We sell personal-care goods through drugstores, and our range has no eyelash curler of its own.
We want a hand-held curler with a built-in comb, for daily home use by people who are not trained beauticians.

1. It curls the upper lashes of one eye in a single squeeze. Allow for a lash line 30 mm wide, following a lid curve of about 17 mm radius.
2. It separates the lashes in the same movement.
3. The pressing faces open at least 7 mm, and the tool reopens by itself when the fingers relax.
4. A 10 N squeeze presses the lashes with at least 30 N.
5. A hard squeeze of 15 N leaves nothing permanently bent.
6. It lasts 10,000 squeezes.
7. It weighs no more than 35 g, as it is held up at the eye. Open, it fits within 110 x 110 x 42 mm, the space in our tray.
8. It lives in a damp bathroom, meets tears and make-up, and is wiped clean. It has no sharp edges near the eye.
9. The surface that cushions the lashes wears out. The user can replace it without tools.
10. We expect to sell 500,000 a year. The cost at the factory gate, without packing, should stay under 1.20 euros.
11. Our works does moulding, die casting, stamping, turning, wire forming, welding and hand assembly. Outside firms supply plating, painting, heat treatment, springs, fasteners and rubber goods.

**Design reasoning**

## What one squeeze has to deliver

Two cases set the sizes. In normal use, 10 N at the fingers must become 30 N on the lashes. In a hard squeeze, 15 N must bend nothing. The faces must also part by 7 mm, so the lever has to trade finger travel for force.

A return spring takes part of the squeeze. I estimate its moment at 100 N mm with the tool shut, still to be measured.

## Keeping the two faces parallel

The simplest layout is a pair of tongs with a pressing face on each arm. With the hinge 30 mm from the lashes, an 8 mm opening means about 15 degrees of swing. One part of the curved face then lands first, and the comb sweeps through the lashes at an angle.

I guide the lower jaw on two parallel posts instead and push it up with a lever and link. The posts stand 34 mm apart, at the ends of the lash line, and carry a fixed blade across their tops. The jaw slides 8.4 mm and tilts only 2.7 degrees, arriving parallel to the blade's lower edge. Measured along the posts, the open gap is 7.8 mm at the posts and 8.3 mm at the front.

## How long the lever must be

The lever's nose is 13 mm from its rivet, and a 38.5 degree squeeze gives the stroke. The finger rests at the widest part of the grip, on a 66 mm arm. The force is (10 x 66 - 100) / 13 = 43 N. A 39 mm arm would give only 22 N.

A 16 mm nose would need less swing, but the same ratio then asks for an 81 mm finger arm. The extra 15 mm of grip makes the open tool about 113 mm high, too much for the tray.

The price of this ratio is reach. The outer faces of the grips are about 83 mm apart when open. Small hands have yet to try that span. Shut, the inner faces are still about 19 mm apart, so the fingers always press on the lashes and never on a grip stop.

## Two strands of wire

The frame is two 2.4 mm wires. They run side by side as a stem, then fork and become the two posts, with no joint at the fork. One 3 mm wire is about as strong as the pair (3³ = 27 against 2 x 2.4³ = 27.6), but it needs a welded fork, and a grip can turn on it. The lever is a second pair of 2.4 mm wires, so one grip fits both arms.

At 15 N the lever sees 15 x 61 / 2.71, or about 340 MPa, just beyond its flattened end. C45 is good for 430 MPa. The stem sees 15 x 47.7 / 2.71 = 264 MPa at the lower edge of its bracket, and S355 is good for 355 MPa. Die-cast zinc yields at about 220 MPa, so a cast frame would need to be thicker. Strands of 3 mm wire would add about 7 g and take the tool to 39 g, over the limit.

The cost aim favours plated carbon steel for frame and lever over stainless throughout. At this volume a wire former bends the strands from coil, and flattens and pierces the lever's ends in the same run.

## Bracket, blade and lash cushion

A folded bracket in 0.8 mm DC01 grips both stem wires in a collar 9.5 mm high. Its two cheeks, 5 mm apart, hold the 4.8 mm wide lever in line.

The blade is 1 mm DC01, pressed to the 17 mm lid curve. Its ends are welded to the insides of the posts, where each round post acts as the projection for the weld. The rim is rounded to 0.4 mm.

Below it, a trough in 0.7 mm stainless holds a silicone pad. The pad stands 1.5 mm above the trough's walls and the blade sinks 0.6 mm into it, so the lashes never meet steel on steel. The pad's foot is 0.4 mm wider than the trough. That holds it in place without glue.

## Driving the jaw and parting the lashes

One 1.8 mm wire link passes through the lever's nose and pushes the jaw's floor at two points, 11.8 mm apart. A single central push would let the jaw cock on its posts. When shut, the nose's arm across the posts shortens to 11.8 mm, so a 15 N squeeze loads the link with (15 x 66 - 100) / 11.8 = 75 N, or 91 N from the grip's tip.

The comb is a separate acetal moulding that snaps round the front of the jaw and rises with it. Its 22 teeth stand 3 mm long with 0.6 mm gaps. They pass about 0.8 mm in front of the blade and carry none of the curling force.

## Opening by itself

A torsion coil could sit on the rivet, but it needs 3.9 mm of width, and the lever's flattened ends leave only 2.9 mm between them. I hang a free coil of 0.9 mm stainless spring wire under the lever, like a safety pin's. Its legs end in the valleys between the paired wires, and the grips capture the tips. It needs no pin or hook of its own. At the fingers it takes about 100 / 66 = 1.5 N when shut. The lever's nose comes to rest in the fork of the frame and sets the open position.

## What is plated, and what is formed late

The frame is welded first and then chrome plated as one rigid unit; the lever strands are plated singly. Rivet, link and jaw are formed after fitting, which would crack plating, so they are stainless.

The pad is compression moulded; comb and grips are injection moulded. The grips are a firm TPE, pressed 25 mm onto the wires. The spring can be bought to drawing from a spring maker.

## Order of assembly

1. Crimp and weld the bracket round both frame wires, then weld in the blade. Polish and plate.
2. Thread the link through both lever strands, fit the jaw on its ends and upset them above and below the floor.
3. Push the jaw's open eyelets onto the posts from the front and close them behind.
4. Fit the rivet and roll its tail.
5. Place the spring and press on both grips.
6. Push in the pad and snap on the comb.

## Check against the brief

1. **Lash line, 30 mm: met as drawn;** the blade's tolerance must keep its 0.2 mm to spare. Posts 32 mm apart would leave only 29.6 mm between them for the blade, so they stand 34 mm apart: 34 - 2.4 = 31.6 mm, less about 0.7 mm at each end where the blade bends back along its post, leaves 30.2 mm. The pad below is 30.8 mm wide along its middle. This makes the tool 39 mm wide, still within the tray's 42 mm, and loads the fork slightly more than closer posts would, which the 15 N test must cover. The 17 mm curve is met. **Curl in one squeeze: to be tested.**
2. **Separation: to be tested** on real lashes. A comb of 20 teeth would be 28.4 mm wide and miss the outermost ones. Two more teeth at the same 1.4 mm pitch, not just broader end ones, make it 28.4 + 2 x 1.4 = 31.2 mm, which spans the 30 mm lash line.
3. **Opening, 7 mm: met,** 7.8 mm at the narrowest place. **Reopening: to be tested,** with friction on the posts.
4. **30 N from 10 N: to be tested.** The sum gives 43 N before friction. It falls below 30 N if the finger sits within about 16 mm of the grip's mouth, so the grip's thumb face dips further out, about 22 mm from the mouth, to guide the finger there.
5. **15 N without bending: to be tested.** Lever and stem hold on paper, even with the force at the grip's tip (about 405 of 430 MPa in the lever, 330 of 355 in the stem), but fork, bracket and jaw have little to spare. Their stresses and the link's must be worked out first.
6. **10,000 squeezes: to be tested.** The spring's peak stress is estimated at 1130 MPa.
7. **Mass and size: met,** 32 g of 35 and 99 x 100 x 39 mm of 110 x 110 x 42.
8. **Damp: to be tested.** The seam between the stem wires and the inside of the collar get little plating, so they must be sealed, or the wires and bracket made stainless. **Edges: to be tested.** The blade is rounded; the jaw relies on tumbling, and the comb's teeth still need rounding. **Wiping clean: to be tested.**
9. **Replaceable cushion: to be tested.** Only friction holds the pad, but the comb stands close in front of it, so a fingernail must lift it from the eye's side.
10. **Cost: not costed.** Every piece and step must be priced against the 1.20 euros. Plated carbon wire, one grip for both arms and a frame plated in one go serve it. The solid grips work against it, as they cool slowly in the mould.
11. **Own works: met but for tumbling,** with plating, spring, rivet and pad from outside firms. Who tumbles the jaw is still to be settled.

Two weak spots remain. Squeezes above about 19 N, or 16 N at the grip's tip, can bend the lever, the price of the mass limit. The jaw's eyelets have 0.5 mm of play across, because they ride aslant on posts whose spacing varies; how far the jaw can cock must be calculated.

design.py (build123d, millimetres) builds the pieces and their assembly, and ends with product, the parts list, where each made piece names the folder of its shop programs. Its other words: bodies: what moves as one, the first standing still; joins: how the copies of a body hold; joints: a tree, each at 0 in the pose drawn; flexible: thin and springy; stops: copies that meet at the end of a range; loops: pins that close a linkage; springs: their two ends; order: each copy with the way it comes from, and how far; show: about six seconds of the product at work; stands: false if it is held, hung or bolted down; set: formed after fitting; along: threaded on before the wire is fixed; yearly: how many are made in a year; spec: the ratings, loads, sizes and flows of such a product.

FILE: design.py
"""Eyelash curler with comb and return spring. Front (+x) is the convex side of the jaws, away from the eye."""
from math import asin, atan2, cos, hypot, radians, sin, sqrt, tan

from build123d import *


# Frame: two wires rise side by side as the stem, fork, and lean forward as the posts
WIRE, WIRE_BEND, WIRE_CHAMFER = 2.4, 4, 0.3
FORK_AT, STEM_LEAN, POST_LEAN = (32.5, 0, 66.5), 22, 16
STEM, FORK_RISE, POST, POST_Y = 29, 9.5, 30.5, 17

# Blade: its curve is centred behind the posts; the lower edge arches with the eyelid, the top flares forward
BLADE_T, BLADE_R, BLADE_BACK, BLADE_H = 1, 17, 5.5, 7.3
BLADE_CORNER, BLADE_TAB, TAB_R, EDGE_R = 2, 1.2, 0.8, 0.4
EDGE_SLOPE, TOP_SLOPE = 12, 16
FLARE, FLARE_FROM, FLARE_R = 45, 0.5, 2

# Bracket, measured from the fork
BRACKET_T, BRACKET_BEND = 0.8, 0.5
COLLAR_TOP, COLLAR_BOTTOM = -4.8, -14.3
NECK, NECK_FLAT, CHEEK_GAP = 35, 0.9, 5
PIVOT_X, PIVOT_Z, EAR_R = 14.7, 3.1, 3.5
CHEEK_FRONT, CHEEK_SWEEP, THROAT_X, THROAT_R = 15.6, 9, 9.3, 3.5

# Lever, measured from the rivet
NOSE, NOSE_R, KNEE, KNEE_ANGLE, KNEE_R, LEG = 13, 1.96, 10, 38.5, 5, 25.5  # the nose's radius is fitted to the fork, where it lands
FLAT_T, FLAT_W, FLAT_RUN = 0.4 * WIRE, 1.96 * WIRE, 1.2 * WIRE  # the flattening die spreads the wire this far
FLAT_PAST = 3.5  # the flats run on to the edge of the ears
NOSE_FLANK = [(-NOSE, NOSE_R), (-FLAT_W / 2, FLAT_W / 2)]
LEVER_SLOPE, SQUEEZE = 2, 38.5

# Rivet
HEAD_D, HEAD_H, HEAD_RIM = 4, 1.2, 0.2
RIVET, STUB = 2.2, 1.6  # the far ear is set against the shoulder, so that setting can't pinch the lever
PIVOT_HOLE, EAR_HOLES = 2.3, {-1: 2.3, 1: 1.7}  # in the lever, and in the ear on each side
TAIL_BORE, TAIL_DEPTH, TAIL_D, TAIL_H = 1, 0.5, 2.4, 0.35  # hollow tail, rolled over

# Lower jaw, pad and link
JAW_T, JAW_BEND, JAW_H, JAW_BACK, JAW_ARC = 0.7, 0.35, 2.5, 4.6, 65
JAW_AT, JAW_TILT, WALL_END = 11.7, 9.5, 1.3
EYE_D, EYE_HOLE = 5.1, 2.9  # the eyelets lie aslant on the posts, which takes up 0.2 of the play
EYE_SEAM = 0.1  # each eyelet is a fork whose prongs are closed behind its post
PAD_W, PAD_H, PAD_EDGE, PAD_END = 2.8, 3.3, 0.4, 1.2
PAD_SQUEEZE, PAD_FOOT = 0.4, 1.5  # a wider foot holds the pad in the trough
LINK, LINK_BEND, LINK_Y, LINK_FOOT, LINK_DROP, LINK_LEAN = 1.8, 2, 5.9, 4.1, 10, 3
LINK_HOLE, LINK_SEAT = 2.1, 2  # in the lever's nose and in the jaw's floor
UPSET_D, UPSET_H = 2.6, 0.5  # each end of the link is upset to a collar that carries the floor and a head that holds it down

# Comb: radii from the centre of the jaw's curve, heights from the jaw's underside
COMB_W, COMB_ARC, LIP_R, LIP_T, NOTCH_W = 31.2, 58.5, 15.3, 1.6, 2.8
HEEL, BELLY, WAIST, TOOTH_TIP = (19.6, -LIP_T), (21.4, 1.4), (20.4, 3.7), (20.7, 5.5)
TEETH, TOOTH_PITCH, TOOTH_GAP, TOOTH_ROOT, TOOTH_TOP = 22, 1.4, 0.6, 3, 6
COMB_PLAY, LEDGE, LEAD_IN, COMB_DRAFT = 0.1, 0.7, (0.45, 0.55), 1.5  # the ledge's ramp lifts the comb over the jaw's rim
BARB_D, BARB_H, BARB_HOLE, WINDOW_H, WINDOW_R = 1.5, 0.55, 1.7, 1.2, 0.5  # a window frees a tongue of the lip, whose barb snaps into the jaw's floor

# Spring: like a safety pin's, its coil lies inside the bow, so that squeezing winds it up
SPRING = 0.9
COIL_AT, COIL_R, COIL_TURNS, LEG_Y = (12, 0, -4.2), 4, 3, 1.5  # from the fork; it hangs free between the cheeks
SPOKES, FLICK, FLICK_R, PRELOAD = (-80, 28), 8, 8, 22  # where the legs leave the coil; their outward flicks set the preload
TIP_AT = 15  # each tip lies in the valley between two wires and stands on the floor of its grip's groove

# Grip: distance from the mouth, width, and heights of the inner face and the thumb face above the wires
GRIP_ROWS = [(0, 8.5, -3.1, 3.3), (0.6, 10, -3.7, 4.1), (2, 11.2, -4.1, 4.5), (5, 12.1, -4.2, 4.5), (10, 13.9, -4.1, 4.4),
             (16, 16.4, -3.9, 4.1), (22, 18.8, -3.5, 3.8), (28, 21, -2.9, 4), (33, 21.8, -1.9, 4.9), (37, 20.8, -0.6, 6.1),
             (40, 18, 0.8, 7.2), (42.5, 13.8, 2.4, 8), (44, 9.1, 3.9, 8.3), (44.9, 4, 5.7, 7.9)]
THUMB_CURVE, INNER_CURVE, WIDEST_AT = (1.1, 0.9, 1.05), (0.8, 0.5, 1.2), 0.6
MOUTH_W, MOUTH_H, MOUTH_DEPTH = 5.8, 3.4, 0.8
SOCKET, SOCKET_FIT, SOCKET_WAIST = 25, 0.2, 1.6
GROOVE_MOUTH, GROOVE_FLOOR = (2.2, 2.8), (1.2, 1.8)  # width and height of the funnel for the spring's tip

SEAT_Y = POST_Y - WIRE / 2
CHEEK_Y = CHEEK_GAP / 2 + BRACKET_T
LINK_X = sqrt(BLADE_R**2 - LINK_Y**2)
FLOOR_HOLES = [(LINK_X, -LINK_Y, LINK_SEAT), (BLADE_R, 0, BARB_HOLE), (LINK_X, LINK_Y, LINK_SEAT)]  # for the link's ends and the comb's barb
LINK_ENDS = [(LINK_X, y, JAW_T / 2) for y in (-LINK_Y, LINK_Y)]
WINDOW_W = 2 * LINK_Y + NOTCH_W
STANDING = (Align.CENTER, Align.CENTER, Align.MIN)

# Places, with the curler open
stem = Pos(FORK_AT) * Rot(0, STEM_LEAN, 0)
posts = stem * Pos(0, 0, FORK_RISE) * Rot(0, POST_LEAN, 0)
eyelets = posts * Pos(0, 0, JAW_AT)
jaw = eyelets * Rot(0, -JAW_TILT, 0) * Pos(-JAW_BACK, 0, -JAW_T / 2)
pivot = stem * Pos(PIVOT_X, 0, PIVOT_Z)
lever = pivot * Rot(0, LEVER_SLOPE, 0)
nose = lever * Pos(-NOSE, 0, 0)
fixed_grip = stem * Pos(0, 0, -STEM) * Rot(0, 90, 0) * Rot(180, 0, 0)
moving_grip = lever * Pos(KNEE, 0, 0) * Rot(0, KNEE_ANGLE, 0) * Pos(LEG, 0, 0)


def point(place, x=0, y=0, z=0, seen_from=Location()):
    return (seen_from.inverse() * place * Pos(x, y, z)).position


def way(place, x=0, y=0, z=0):
    return list(point(place, x, y, z) - place.position)


def round_wire(path, d):
    with BuildPart() as wire:
        with BuildSketch(Plane(path @ 0, z_dir=path % 0)):
            Circle(d / 2)
        sweep(path=path)
    return wire.part


def frame_points(side):
    y = side * WIRE / 2
    return [point(stem, 0, y, -STEM - SOCKET, posts), point(stem, 0, y, 0, posts), Vector(0, side * POST_Y, 0), Vector(0, side * POST_Y, POST)]


def make_frame_wire(side):
    path = FilletPolyline(frame_points(side), radius=WIRE_BEND).wire()
    with BuildPart() as frame:
        add(round_wire(path, WIRE))
        chamfer(frame.faces().filter_by(GeomType.PLANE).edges(), WIRE_CHAMFER)
    return frame.part


def blade_band(tab):
    """The formed strip before it is trimmed."""
    y, back = SEAT_Y - BLADE_T / 2, BLADE_BACK - tab
    corner = Vector(sqrt((BLADE_R - BLADE_CORNER) ** 2 - (y - BLADE_CORNER) ** 2), y - BLADE_CORNER)
    end = corner.normalized() * BLADE_R
    with BuildPart() as band:
        with BuildLine() as plan:
            Line((back, -y), (corner.X, -y))
            RadiusArc((corner.X, -y), (end.X, -end.Y), -BLADE_CORNER)
            RadiusArc((end.X, -end.Y), end, -BLADE_R)
            RadiusArc(end, (corner.X, y), -BLADE_CORNER)
            Line((corner.X, y), (back, y))
        with BuildSketch(Plane.YZ.offset(back)):
            with BuildLine():
                wall = Line((-y, -2 * BLADE_H), (-y, FLARE_FROM))
                bend = JernArc(wall @ 1, (0, 1), FLARE_R, FLARE)
                PolarLine(bend @ 1, BLADE_H, 90 + FLARE)
            trace(line_width=BLADE_T)
        sweep(path=plan.wire())
    return band.part.moved(Pos(-BLADE_BACK, 0, 0))


def make_blade():
    with BuildPart() as blade:
        add(blade_band(BLADE_TAB))
        split(bisect_by=Plane(Pos(0, 0, -BLADE_H) * Rot(0, -EDGE_SLOPE, 0)), keep=Keep.TOP)
        split(bisect_by=Plane(Rot(0, -TOP_SLOPE, 0)), keep=Keep.BOTTOM)
        fillet(blade.edges().filter_by(Axis.Y).group_by(Axis.X)[0], TAB_R)
        lips = blade.faces().filter_by(GeomType.PLANE).sort_by(SortBy.AREA)[-2:]
        fillet(lips.edges() - blade.edges().filter_by(Axis.Y), EDGE_R)  # runs on all round the rim
    return blade.part


def collar_bends():
    """From the middle of the collar's back: (flat, angle, inside radius). It wraps the wire, necks in, and steps out to the cheek."""
    a = radians(NECK)
    neck_y = WIRE / 2 * (1 + cos(a)) - NECK_FLAT * sin(a)
    step = (CHEEK_GAP / 2 - neck_y - BRACKET_BEND * (1 - cos(a))) / sin(a)
    return [(WIRE / 2, 90 + NECK, WIRE / 2), (NECK_FLAT, -2 * NECK, BRACKET_BEND), (step, NECK, BRACKET_BEND)]


def collar_line():
    """The middle of the sheet, and the point where the cheek begins."""
    with BuildLine() as line:
        at, heading = Vector(-WIRE / 2 - BRACKET_T / 2, 0), Vector(0, 1)
        for flat, angle, radius in collar_bends():
            Line(at, at + heading * flat)
            arc = JernArc(at + heading * flat, heading, radius + BRACKET_T / 2, -angle)
            at, heading = arc @ 1, arc % 1
    return line.wire(), at


def cheek_sketch():
    dx, dz = PIVOT_X - THROAT_X, PIVOT_Z - COLLAR_TOP
    lean = atan2(dx, dz) - asin(EAR_R / hypot(dx, dz))
    ear = (PIVOT_X - EAR_R * cos(lean), PIVOT_Z + EAR_R * sin(lean))
    with BuildSketch() as cheek:
        with BuildLine():
            FilletPolyline((CHEEK_FRONT, PIVOT_Z), (CHEEK_FRONT, COLLAR_BOTTOM), (-WIRE, COLLAR_BOTTOM), radius=CHEEK_SWEEP)
            Line((-WIRE, COLLAR_BOTTOM), (-WIRE, COLLAR_TOP))
            FilletPolyline((-WIRE, COLLAR_TOP), (THROAT_X, COLLAR_TOP), ear, radius=THROAT_R)
            Line(ear, (CHEEK_FRONT, PIVOT_Z))
        make_face()
        with Locations((PIVOT_X, PIVOT_Z)):
            Circle(EAR_R)
        fillet(cheek.vertices().sort_by_distance((CHEEK_FRONT, PIVOT_Z - EAR_R, 0))[0], BRACKET_T)
    return cheek.sketch


def make_bracket():
    line, end = collar_line()
    with BuildPart() as bracket:
        with BuildSketch():
            with BuildLine():
                add(line)
                Line(end, (PIVOT_X + 2 * EAR_R, end.Y))
            trace(line_width=BRACKET_T)
            mirror(about=Plane.XZ)
        extrude(amount=-2 * COLLAR_BOTTOM, both=True)
        with BuildSketch(Plane.XZ):
            add(cheek_sketch())
        extrude(amount=2 * CHEEK_Y, both=True, mode=Mode.INTERSECT)
        for side, hole in EAR_HOLES.items():
            with BuildSketch(Plane.XZ), Locations((PIVOT_X, PIVOT_Z)):
                Circle(hole / 2)
            extrude(amount=-side * CHEEK_Y, mode=Mode.SUBTRACT)
    return bracket.part


def lever_points(side):
    y = side * WIRE / 2
    return [Vector(-NOSE - FLAT_W / 2, y, 0), Vector(KNEE, y, 0), point(moving_grip, SOCKET, y, 0, lever)]


def make_lever_strand(side):
    _, knee, end = lever_points(side)
    flat_y, round_from = side * (WIRE - FLAT_T / 2), Vector(FLAT_PAST + FLAT_RUN, knee.Y, 0)
    path = FilletPolyline(round_from, knee, end, radius=KNEE_R).wire()
    with BuildPart() as strand:
        with BuildSketch(Plane.YZ.offset(FLAT_PAST)), Locations((flat_y, 0)):
            Rectangle(FLAT_T, FLAT_W)
        with BuildSketch(Plane.YZ.offset(round_from.X)), Locations((knee.Y, 0)):
            Circle(WIRE / 2)
        loft()
        add(round_wire(path, WIRE))
        chamfer(strand.faces().sort_by_distance(end)[0].edges(), WIRE_CHAMFER)
        with BuildSketch(Plane.XZ.offset(-flat_y)):  # the flat lies flush with the strand's outer side
            edge = [*NOSE_FLANK, (FLAT_PAST, FLAT_W / 2)]
            Polygon(*[(x, -z) for x, z in edge], *edge[::-1], align=None)
            Circle(PIVOT_HOLE / 2, mode=Mode.SUBTRACT)
            with Locations((-NOSE, 0)):
                Circle(NOSE_R)
                Circle(LINK_HOLE / 2, mode=Mode.SUBTRACT)
        extrude(amount=FLAT_T / 2, both=True)
    return strand.part


def make_rivet():
    grip = 2 * CHEEK_Y
    with BuildPart() as rivet:
        with BuildSketch(Plane.XZ):
            with BuildLine():
                Polyline((0, HEAD_H), (0, TAIL_DEPTH - grip), (TAIL_BORE / 2, TAIL_DEPTH - grip), (TAIL_BORE / 2, -grip - TAIL_H),
                         (TAIL_D / 2, -grip - TAIL_H), (TAIL_D / 2, -grip), (STUB / 2, -grip), (STUB / 2, BRACKET_T - grip),
                         (RIVET / 2, BRACKET_T - grip), (RIVET / 2, 0), (HEAD_D / 2, 0), (HEAD_D / 2, HEAD_RIM))
                TangentArc((0, HEAD_H), (HEAD_D / 2, HEAD_RIM), tangent=(1, 0))
            make_face()
        revolve(axis=Axis.Z)
        fillet(rivet.edges().group_by(Axis.Z)[0], 0.8 * TAIL_H)
    return rivet.part


def link_points(longer=0):
    top, foot = point(jaw, LINK_X, 0, JAW_T / 2, eyelets), point(nose, seen_from=eyelets)
    knee = top - Vector(0, 0, LINK_DROP).rotate(Axis.Y, LINK_LEAN)
    arm = [(top + (top - knee).normalized() * longer, LINK_Y), (knee, LINK_Y), (foot, LINK_FOOT)]
    return [p - Vector(0, y, 0) for p, y in arm] + [p + Vector(0, y, 0) for p, y in arm[::-1]]


def link_wire(longer=0):
    return round_wire(FilletPolyline(link_points(longer), radius=LINK_BEND).wire(), LINK)


def make_link():
    wire, trough, floor = link_wire(), make_jaw(), eyelets.inverse() * jaw
    with BuildPart() as link:
        add(wire)
        with Locations(floor), Locations(LINK_ENDS):
            Cylinder(UPSET_D / 2, JAW_T + 2 * UPSET_H)
        add(floor * trough, mode=Mode.SUBTRACT)
    return link.part


def curved_bar(width, low, high, corner):
    """A bar on the jaw's curve, with its lower corners rounded."""
    with BuildPart() as bar:
        with BuildSketch(Plane.XZ) as section:
            with Locations((BLADE_R, low)):
                Rectangle(width, high - low, align=(Align.CENTER, Align.MIN))
            fillet(section.vertices().group_by(Axis.Y)[0], corner)
        revolve(axis=Axis.Z, revolution_arc=2 * JAW_ARC)
    return bar.part.rotate(Axis.Z, -JAW_ARC)


def make_jaw():
    with BuildPart() as trough:
        add(curved_bar(PAD_W + 2 * JAW_T, 0, JAW_H, JAW_BEND + JAW_T))
        add(curved_bar(PAD_W, JAW_T, JAW_H, JAW_BEND), mode=Mode.SUBTRACT)
        fillet(trough.edges().group_by(Axis.Z)[-1].filter_by(GeomType.LINE), WALL_END)
        with BuildSketch():  # the floor runs on into the eyelets
            with Locations((JAW_BACK, POST_Y)):
                Circle(EYE_D / 2)
            with PolarLocations(BLADE_R, 1, JAW_ARC):
                Rectangle(PAD_W, EYE_D / 2, align=(Align.CENTER, Align.MIN))
            mirror(about=Plane.XZ)
        extrude(amount=JAW_T)
        with Locations((JAW_BACK, POST_Y), (JAW_BACK, -POST_Y)):
            Hole(EYE_HOLE / 2)
            Box(EYE_D, EYE_SEAM, 2 * JAW_H, align=(Align.MAX, Align.CENTER, Align.CENTER), mode=Mode.SUBTRACT)
        for x, y, hole in FLOOR_HOLES:
            with Locations((x, y)):
                Hole(hole / 2)
    return trough.part


def make_pad():
    with BuildPart() as pad:
        add(curved_bar(PAD_W, JAW_T, JAW_T + PAD_H, JAW_BEND + PAD_SQUEEZE))
        fillet(pad.edges().group_by(Axis.Z)[-1].filter_by(GeomType.LINE), PAD_END)
        fillet(pad.edges().group_by(Axis.Z)[-1].filter_by(GeomType.CIRCLE), PAD_EDGE)
        add(curved_bar(PAD_W + PAD_SQUEEZE, JAW_T, JAW_T + PAD_FOOT, JAW_BEND + PAD_SQUEEZE))
        with Locations(LINK_ENDS):  # room for the link's heads
            Box(2 * PAD_W, NOTCH_W, JAW_T + 2 * UPSET_H, mode=Mode.SUBTRACT)
    return pad.part


def make_comb():
    wall, rim = BLADE_R + PAD_W / 2 + JAW_T + COMB_PLAY, JAW_H + COMB_PLAY
    ledge = wall - LEDGE
    lean = tan(radians(COMB_DRAFT)) * (HEEL[0] - LIP_R)
    with BuildPart() as comb:
        with BuildSketch(Plane.XZ.rotated((0, 0, -COMB_ARC))) as section:  # lip under the jaw, ledge over its rim
            with BuildLine():
                Polyline((ledge, JAW_T + PAD_H), (ledge, rim + LEAD_IN[1]), (ledge + LEAD_IN[0], rim), (wall, rim),
                         (wall, 0), (LIP_R, 0), (LIP_R, lean - LIP_T), HEEL, BELLY)
                ThreePointArc(BELLY, WAIST, TOOTH_TIP)
                Line(TOOTH_TIP, (WAIST[0], TOOTH_TOP))
                TangentArc((ledge, JAW_T + PAD_H), (WAIST[0], TOOTH_TOP), tangent=(0, 1))
            make_face()
            fillet(section.vertices().sort_by_distance((wall, 0, 0))[0], 2 * JAW_BEND)
        revolve(axis=Axis.Z, revolution_arc=2 * COMB_ARC)
        Box(4 * BLADE_R, COMB_W, BLADE_R, mode=Mode.INTERSECT)
        with Locations((BLADE_R, 0, TOOTH_ROOT)), GridLocations(0, TOOTH_PITCH, 1, TEETH - 1):
            Box(BLADE_R, TOOTH_GAP, TOOTH_TOP, align=STANDING, mode=Mode.SUBTRACT)
        with BuildSketch():  # notches for the link's arms; the left one runs through and ends the tongue
            with Locations((LINK_X - LINK, -LINK_Y)):
                SlotCenterToCenter(2 * LINK, NOTCH_W)
            with Locations((LINK_X, LINK_Y)):
                Rectangle(BLADE_R, NOTCH_W)
        extrude(amount=-2 * LIP_T, mode=Mode.SUBTRACT)
        with BuildSketch(Plane.YZ) as window:  # eased at the tongue's root
            Rectangle(WINDOW_W, WINDOW_H, align=(Align.CENTER, Align.MIN))
            fillet(window.vertices().group_by(Axis.Y)[-1], WINDOW_R)
            chamfer(window.vertices().group_by(Axis.Y)[0].sort_by(Axis.X)[0], WINDOW_R)
        extrude(amount=2 * BLADE_R, mode=Mode.SUBTRACT)
        with Locations((BLADE_R, 0)):
            Cylinder(BARB_D / 2, BARB_H, align=STANDING)
        with BuildSketch(Plane.XZ), Locations((BLADE_R, 0)):  # the barb's lead-in
            Polygon((-BARB_D / 2, 0), (0, BARB_H), (-BARB_D / 2, BARB_H), align=None)
        extrude(amount=BARB_D, both=True, mode=Mode.SUBTRACT)
    return comb.part


def spring_path():
    """From the coil, each leg flicks outward and bows down into its grip. Gives both (flick, bow), the coil and its turns."""
    centre, valley, legs = stem * Pos(COIL_AT), sqrt((WIRE + SPRING) ** 2 - WIRE**2) / 2, []
    for grip, spoke, side in zip((fixed_grip, moving_grip), SPOKES, (-1, 1)):
        start = centre * Rot(0, spoke, 0) * Pos(0, side * LEG_Y, COIL_R)
        end = start * Pos(0, 0, FLICK_R) * Rot(0, -side * FLICK, 0) * Pos(0, 0, -FLICK_R)
        flick = Edge.make_tangent_arc(start.position, way(start, x=side), end.position)
        legs.append((flick, Edge.make_tangent_arc(flick @ 1, flick % 1, point(grip, TIP_AT, LEG_Y, -valley))))
    turns = COIL_TURNS + (SPOKES[1] - SPOKES[0]) / 360
    coil = Plane(point(centre, y=-LEG_Y), x_dir=way(centre * Rot(0, SPOKES[0], 0), z=1), z_dir=(0, 1, 0))
    return legs, coil * Edge.make_helix(2 * LEG_Y / turns, 2 * LEG_Y, COIL_R), turns


def make_spring():
    (first, second), coil, _ = spring_path()
    return round_wire(Wire([*first[::-1], coil, *second]), SPRING)


def spring_place():
    """The spring sits a little askew, with both tips in the middle plane."""
    a, b = (bow @ 1 for _, bow in spring_path()[0])
    up = (b - a).cross(Vector(0, 1, 0))
    made, fitted = (Plane((a + b) / 2, x_dir=chord, z_dir=up).location for chord in (b - a, (b - a).project_to_plane(Plane.XZ)))
    return fitted * made.inverse()


def grip_section(x, width, inner, outer):
    """Nearly flat under the thumb, rounded on the inner side; both halves lean in from the widest line."""
    mid, halves = inner + WIDEST_AT * (outer - inner), []
    for high, (side, shoulder, crown) in ((outer - mid, THUMB_CURVE), (inner - mid, INNER_CURVE)):
        poles = [(1, 0), (0.98, side), (shoulder, crown), (-shoulder, crown), (-0.98, side), (-1, 0)]
        halves.append(Edge.make_bezier(*[(x, y * width / 2, mid + z * high) for y, z in poles]))
    return Face(Wire(halves))


def grip_body():
    with BuildPart() as body:
        loft([grip_section(*row) for row in GRIP_ROWS])
    return body.part


def grip_socket():
    with BuildPart() as socket:
        with BuildSketch(Plane.YZ):
            with GridLocations(WIRE, 0, 2, 1):
                Circle((WIRE - SOCKET_FIT) / 2)
            Rectangle(WIRE, SOCKET_WAIST)
        extrude(amount=SOCKET)
        for x, size in ((0, GROOVE_MOUTH), (TIP_AT, GROOVE_FLOOR)):
            with BuildSketch(Plane.YZ.offset(x)):
                Rectangle(*size, align=(Align.CENTER, Align.MAX))
        loft()
        with BuildSketch(Plane.YZ):
            SlotOverall(MOUTH_W, MOUTH_H)
        extrude(amount=MOUTH_DEPTH)
    return socket.part


def make_grip():
    with BuildPart() as grip:
        add(grip_body())
        add(grip_socket(), mode=Mode.SUBTRACT)
    return grip.part

if __name__ == "__main__":
    paddle = make_grip()
    assembly = Compound(children=[
        posts * make_frame_wire(1),  # Left frame wire-1
        posts * make_frame_wire(-1),  # Right frame wire-1
        posts * Pos(0, 0, POST) * make_blade(),  # Blade-1
        stem * make_bracket(),  # Bracket-1
        lever * make_lever_strand(1),  # Left lever strand-1
        lever * make_lever_strand(-1),  # Right lever strand-1
        pivot * Pos(0, -CHEEK_Y, 0) * Rot(90, 0, 0) * make_rivet(),  # Rivet-1
        eyelets * make_link(),  # Link-1
        jaw * make_jaw(),  # Jaw-1
        jaw * make_pad(),  # Pad-1
        jaw * make_comb(),  # Comb-1
        spring_place() * make_spring(),  # Spring-1
        fixed_grip * paddle,  # Grip-1
        moving_grip * paddle,  # Grip-2
    ])

FRAME_STEEL = "structural steel S355"
LEVER_STEEL = "steel C45"  # bright-drawn wire; the lever bears the highest stress and isn't welded
SIDES = ("Left", "Right")
spring_tips = [list(point(spring_place(), *(bow @ 1))) for _, bow in spring_path()[0]]

product = {
    "name": "Eyelash curler with comb",
    "yearly": 500000,

    "pieces": {
        # Carbon steel is plated as rigid units; what is formed after fitting is stainless and stays bare
        "Left frame wire": {"folder": "frame_wire_left", "material": FRAME_STEEL, "finish": "chrome"},
        "Right frame wire": {"folder": "frame_wire_right", "material": FRAME_STEEL, "finish": "chrome"},
        "Blade": {"folder": "blade", "material": "steel DC01", "finish": "chrome"},
        "Bracket": {"folder": "bracket", "material": "steel DC01", "finish": "chrome"},
        "Left lever strand": {"folder": "lever_strand_left", "material": LEVER_STEEL, "finish": "chrome"},
        "Right lever strand": {"folder": "lever_strand_right", "material": LEVER_STEEL, "finish": "chrome"},
        "Rivet": {"folder": "rivet", "material": "stainless steel 304", "finish": "polished stainless steel", "set": True},
        "Link": {"folder": "link", "material": "stainless steel 420", "finish": "polished stainless steel", "set": True},
        "Jaw": {"folder": "jaw", "material": "stainless steel 304", "finish": "polished stainless steel", "set": True},
        "Pad": {"folder": "pad", "material": "silicone", "finish": "black rubber"},
        "Comb": {"folder": "comb", "material": "acetal (POM)", "finish": "black plastic"},
        "Spring": {"folder": "spring", "material": "stainless spring steel 301", "finish": "stainless steel", "flexible": True},  # stress relieved after coiling
        "Grip": {"folder": "grip", "material": "TPE", "finish": "black plastic"},  # a firm grade of about 45 Shore D, which moulds solid and holds on the wires by its tight socket
    },
    "bodies": {
        "frame": ["Left frame wire-1", "Right frame wire-1", "Blade-1", "Bracket-1", "Rivet-1", "Grip-1"],
        "lever": ["Left lever strand-1", "Right lever strand-1", "Grip-2"],
        "jaw": ["Jaw-1", "Link-1", "Pad-1", "Comb-1"],
    },
    "joins": [
        # The collar is crimped, and spot welded so that it can't slip under the pad's force
        *[["Bracket-1", f"{side} frame wire-1", join] for side in SIDES for join in ("crimp", "weld")],
        *[["Blade-1", f"{side} frame wire-1", "weld"] for side in SIDES],  # each round post is the projection of a resistance weld along the tab's whole height
        *[["Grip-1", f"{side} frame wire-1", "press"] for side in SIDES],
        *[["Grip-2", f"{side} lever strand-1", "press"] for side in SIDES],
        ["Link-1", "Jaw-1", "stake"],
        ["Rivet-1", "Bracket-1", "stake"],
        ["Pad-1", "Jaw-1", "press"],
        ["Comb-1", "Jaw-1", "snap"],
    ],
    "joints": [
        {"name": "squeeze", "type": "hinge", "on": "frame", "moves": "lever", "at": list(pivot.position), "axis": [0, 1, 0], "range": [0, SQUEEZE]},
        # The thin eyelets let the jaw rock a little while the lever's nose runs on its arc
        {"name": "lift", "type": "turn-slide", "on": "frame", "moves": "jaw", "at": list(eyelets.position), "axis": way(posts, z=1), "about": [0, 1, 0]},
    ],
    "loops": [{"between": ["lever", "jaw"], "at": list(nose.position), "axis": [0, 1, 0]}],
    "stops": [
        *[{"joint": "squeeze", "at": 0, "between": [f"{side} lever strand-1", f"{side} frame wire-1"]} for side in SIDES],  # the nose lands in the fork
        {"joint": "squeeze", "at": SQUEEZE, "between": ["Pad-1", "Blade-1"]},  # the blade sinks 0.6 into the pad
    ],
    "springs": [{"copy": "Spring-1", "from": ["frame", spring_tips[0]], "to": ["lever", spring_tips[1]]}],
    "order": [
        {"put": ["Bracket-1"]},  # the collar comes a little open and is closed round both wires in a jig
        *[{"put": [f"{side} frame wire-1"], "from": way(stem, z=1), "travel": 55} for side in SIDES],
        {"put": ["Blade-1"], "from": way(posts, z=1), "travel": 15},
        # The welded frame is polished and plated now, with nothing loose on it
        {"group": "linkage", "steps": [
            {"put": ["Link-1"]},
            *[{"put": [f"{side} lever strand-1"], "along": "Link-1"} for side in SIDES],
            {"put": ["Jaw-1"], "from": way(posts * Rot(0, LINK_LEAN, 0), z=1), "travel": 10},
        ]},
        {"put": ["@linkage"], "path": [way(posts, z=8), way(posts, x=40)]},  # the open eyelets go on from the front, under the blade
        {"put": ["Rivet-1"], "from": [0, -1, 0], "travel": 12},
        {"put": ["Spring-1"], "from": [0, 0, -1], "travel": 60},
        {"put": ["Grip-1"], "from": way(fixed_grip, x=1), "travel": 30},
        {"put": ["Grip-2"], "from": way(moving_grip, x=1), "travel": 30},
        {"put": ["Pad-1"], "path": [way(jaw, z=3), way(jaw, x=25)]},
        {"put": ["Comb-1"], "from": way(jaw, x=1), "travel": 20},
    ],
    "show": [{"move": {"squeeze": angle}, "seconds": seconds} for angle, seconds in ((SQUEEZE, 1.5), (SQUEEZE, 1), (0, 1), (SQUEEZE, 1.5), (0, 1))],
    "stands": False,
    "spec": {"size": [99, 39, 100], "grams": 32, "loads": [{"joint": "squeeze", "newtons": 15}],
             "work": [{"drive": "squeeze", "by": "finger", "out": "lift.slide", "travel": 8, "newtons": 30}]},
}
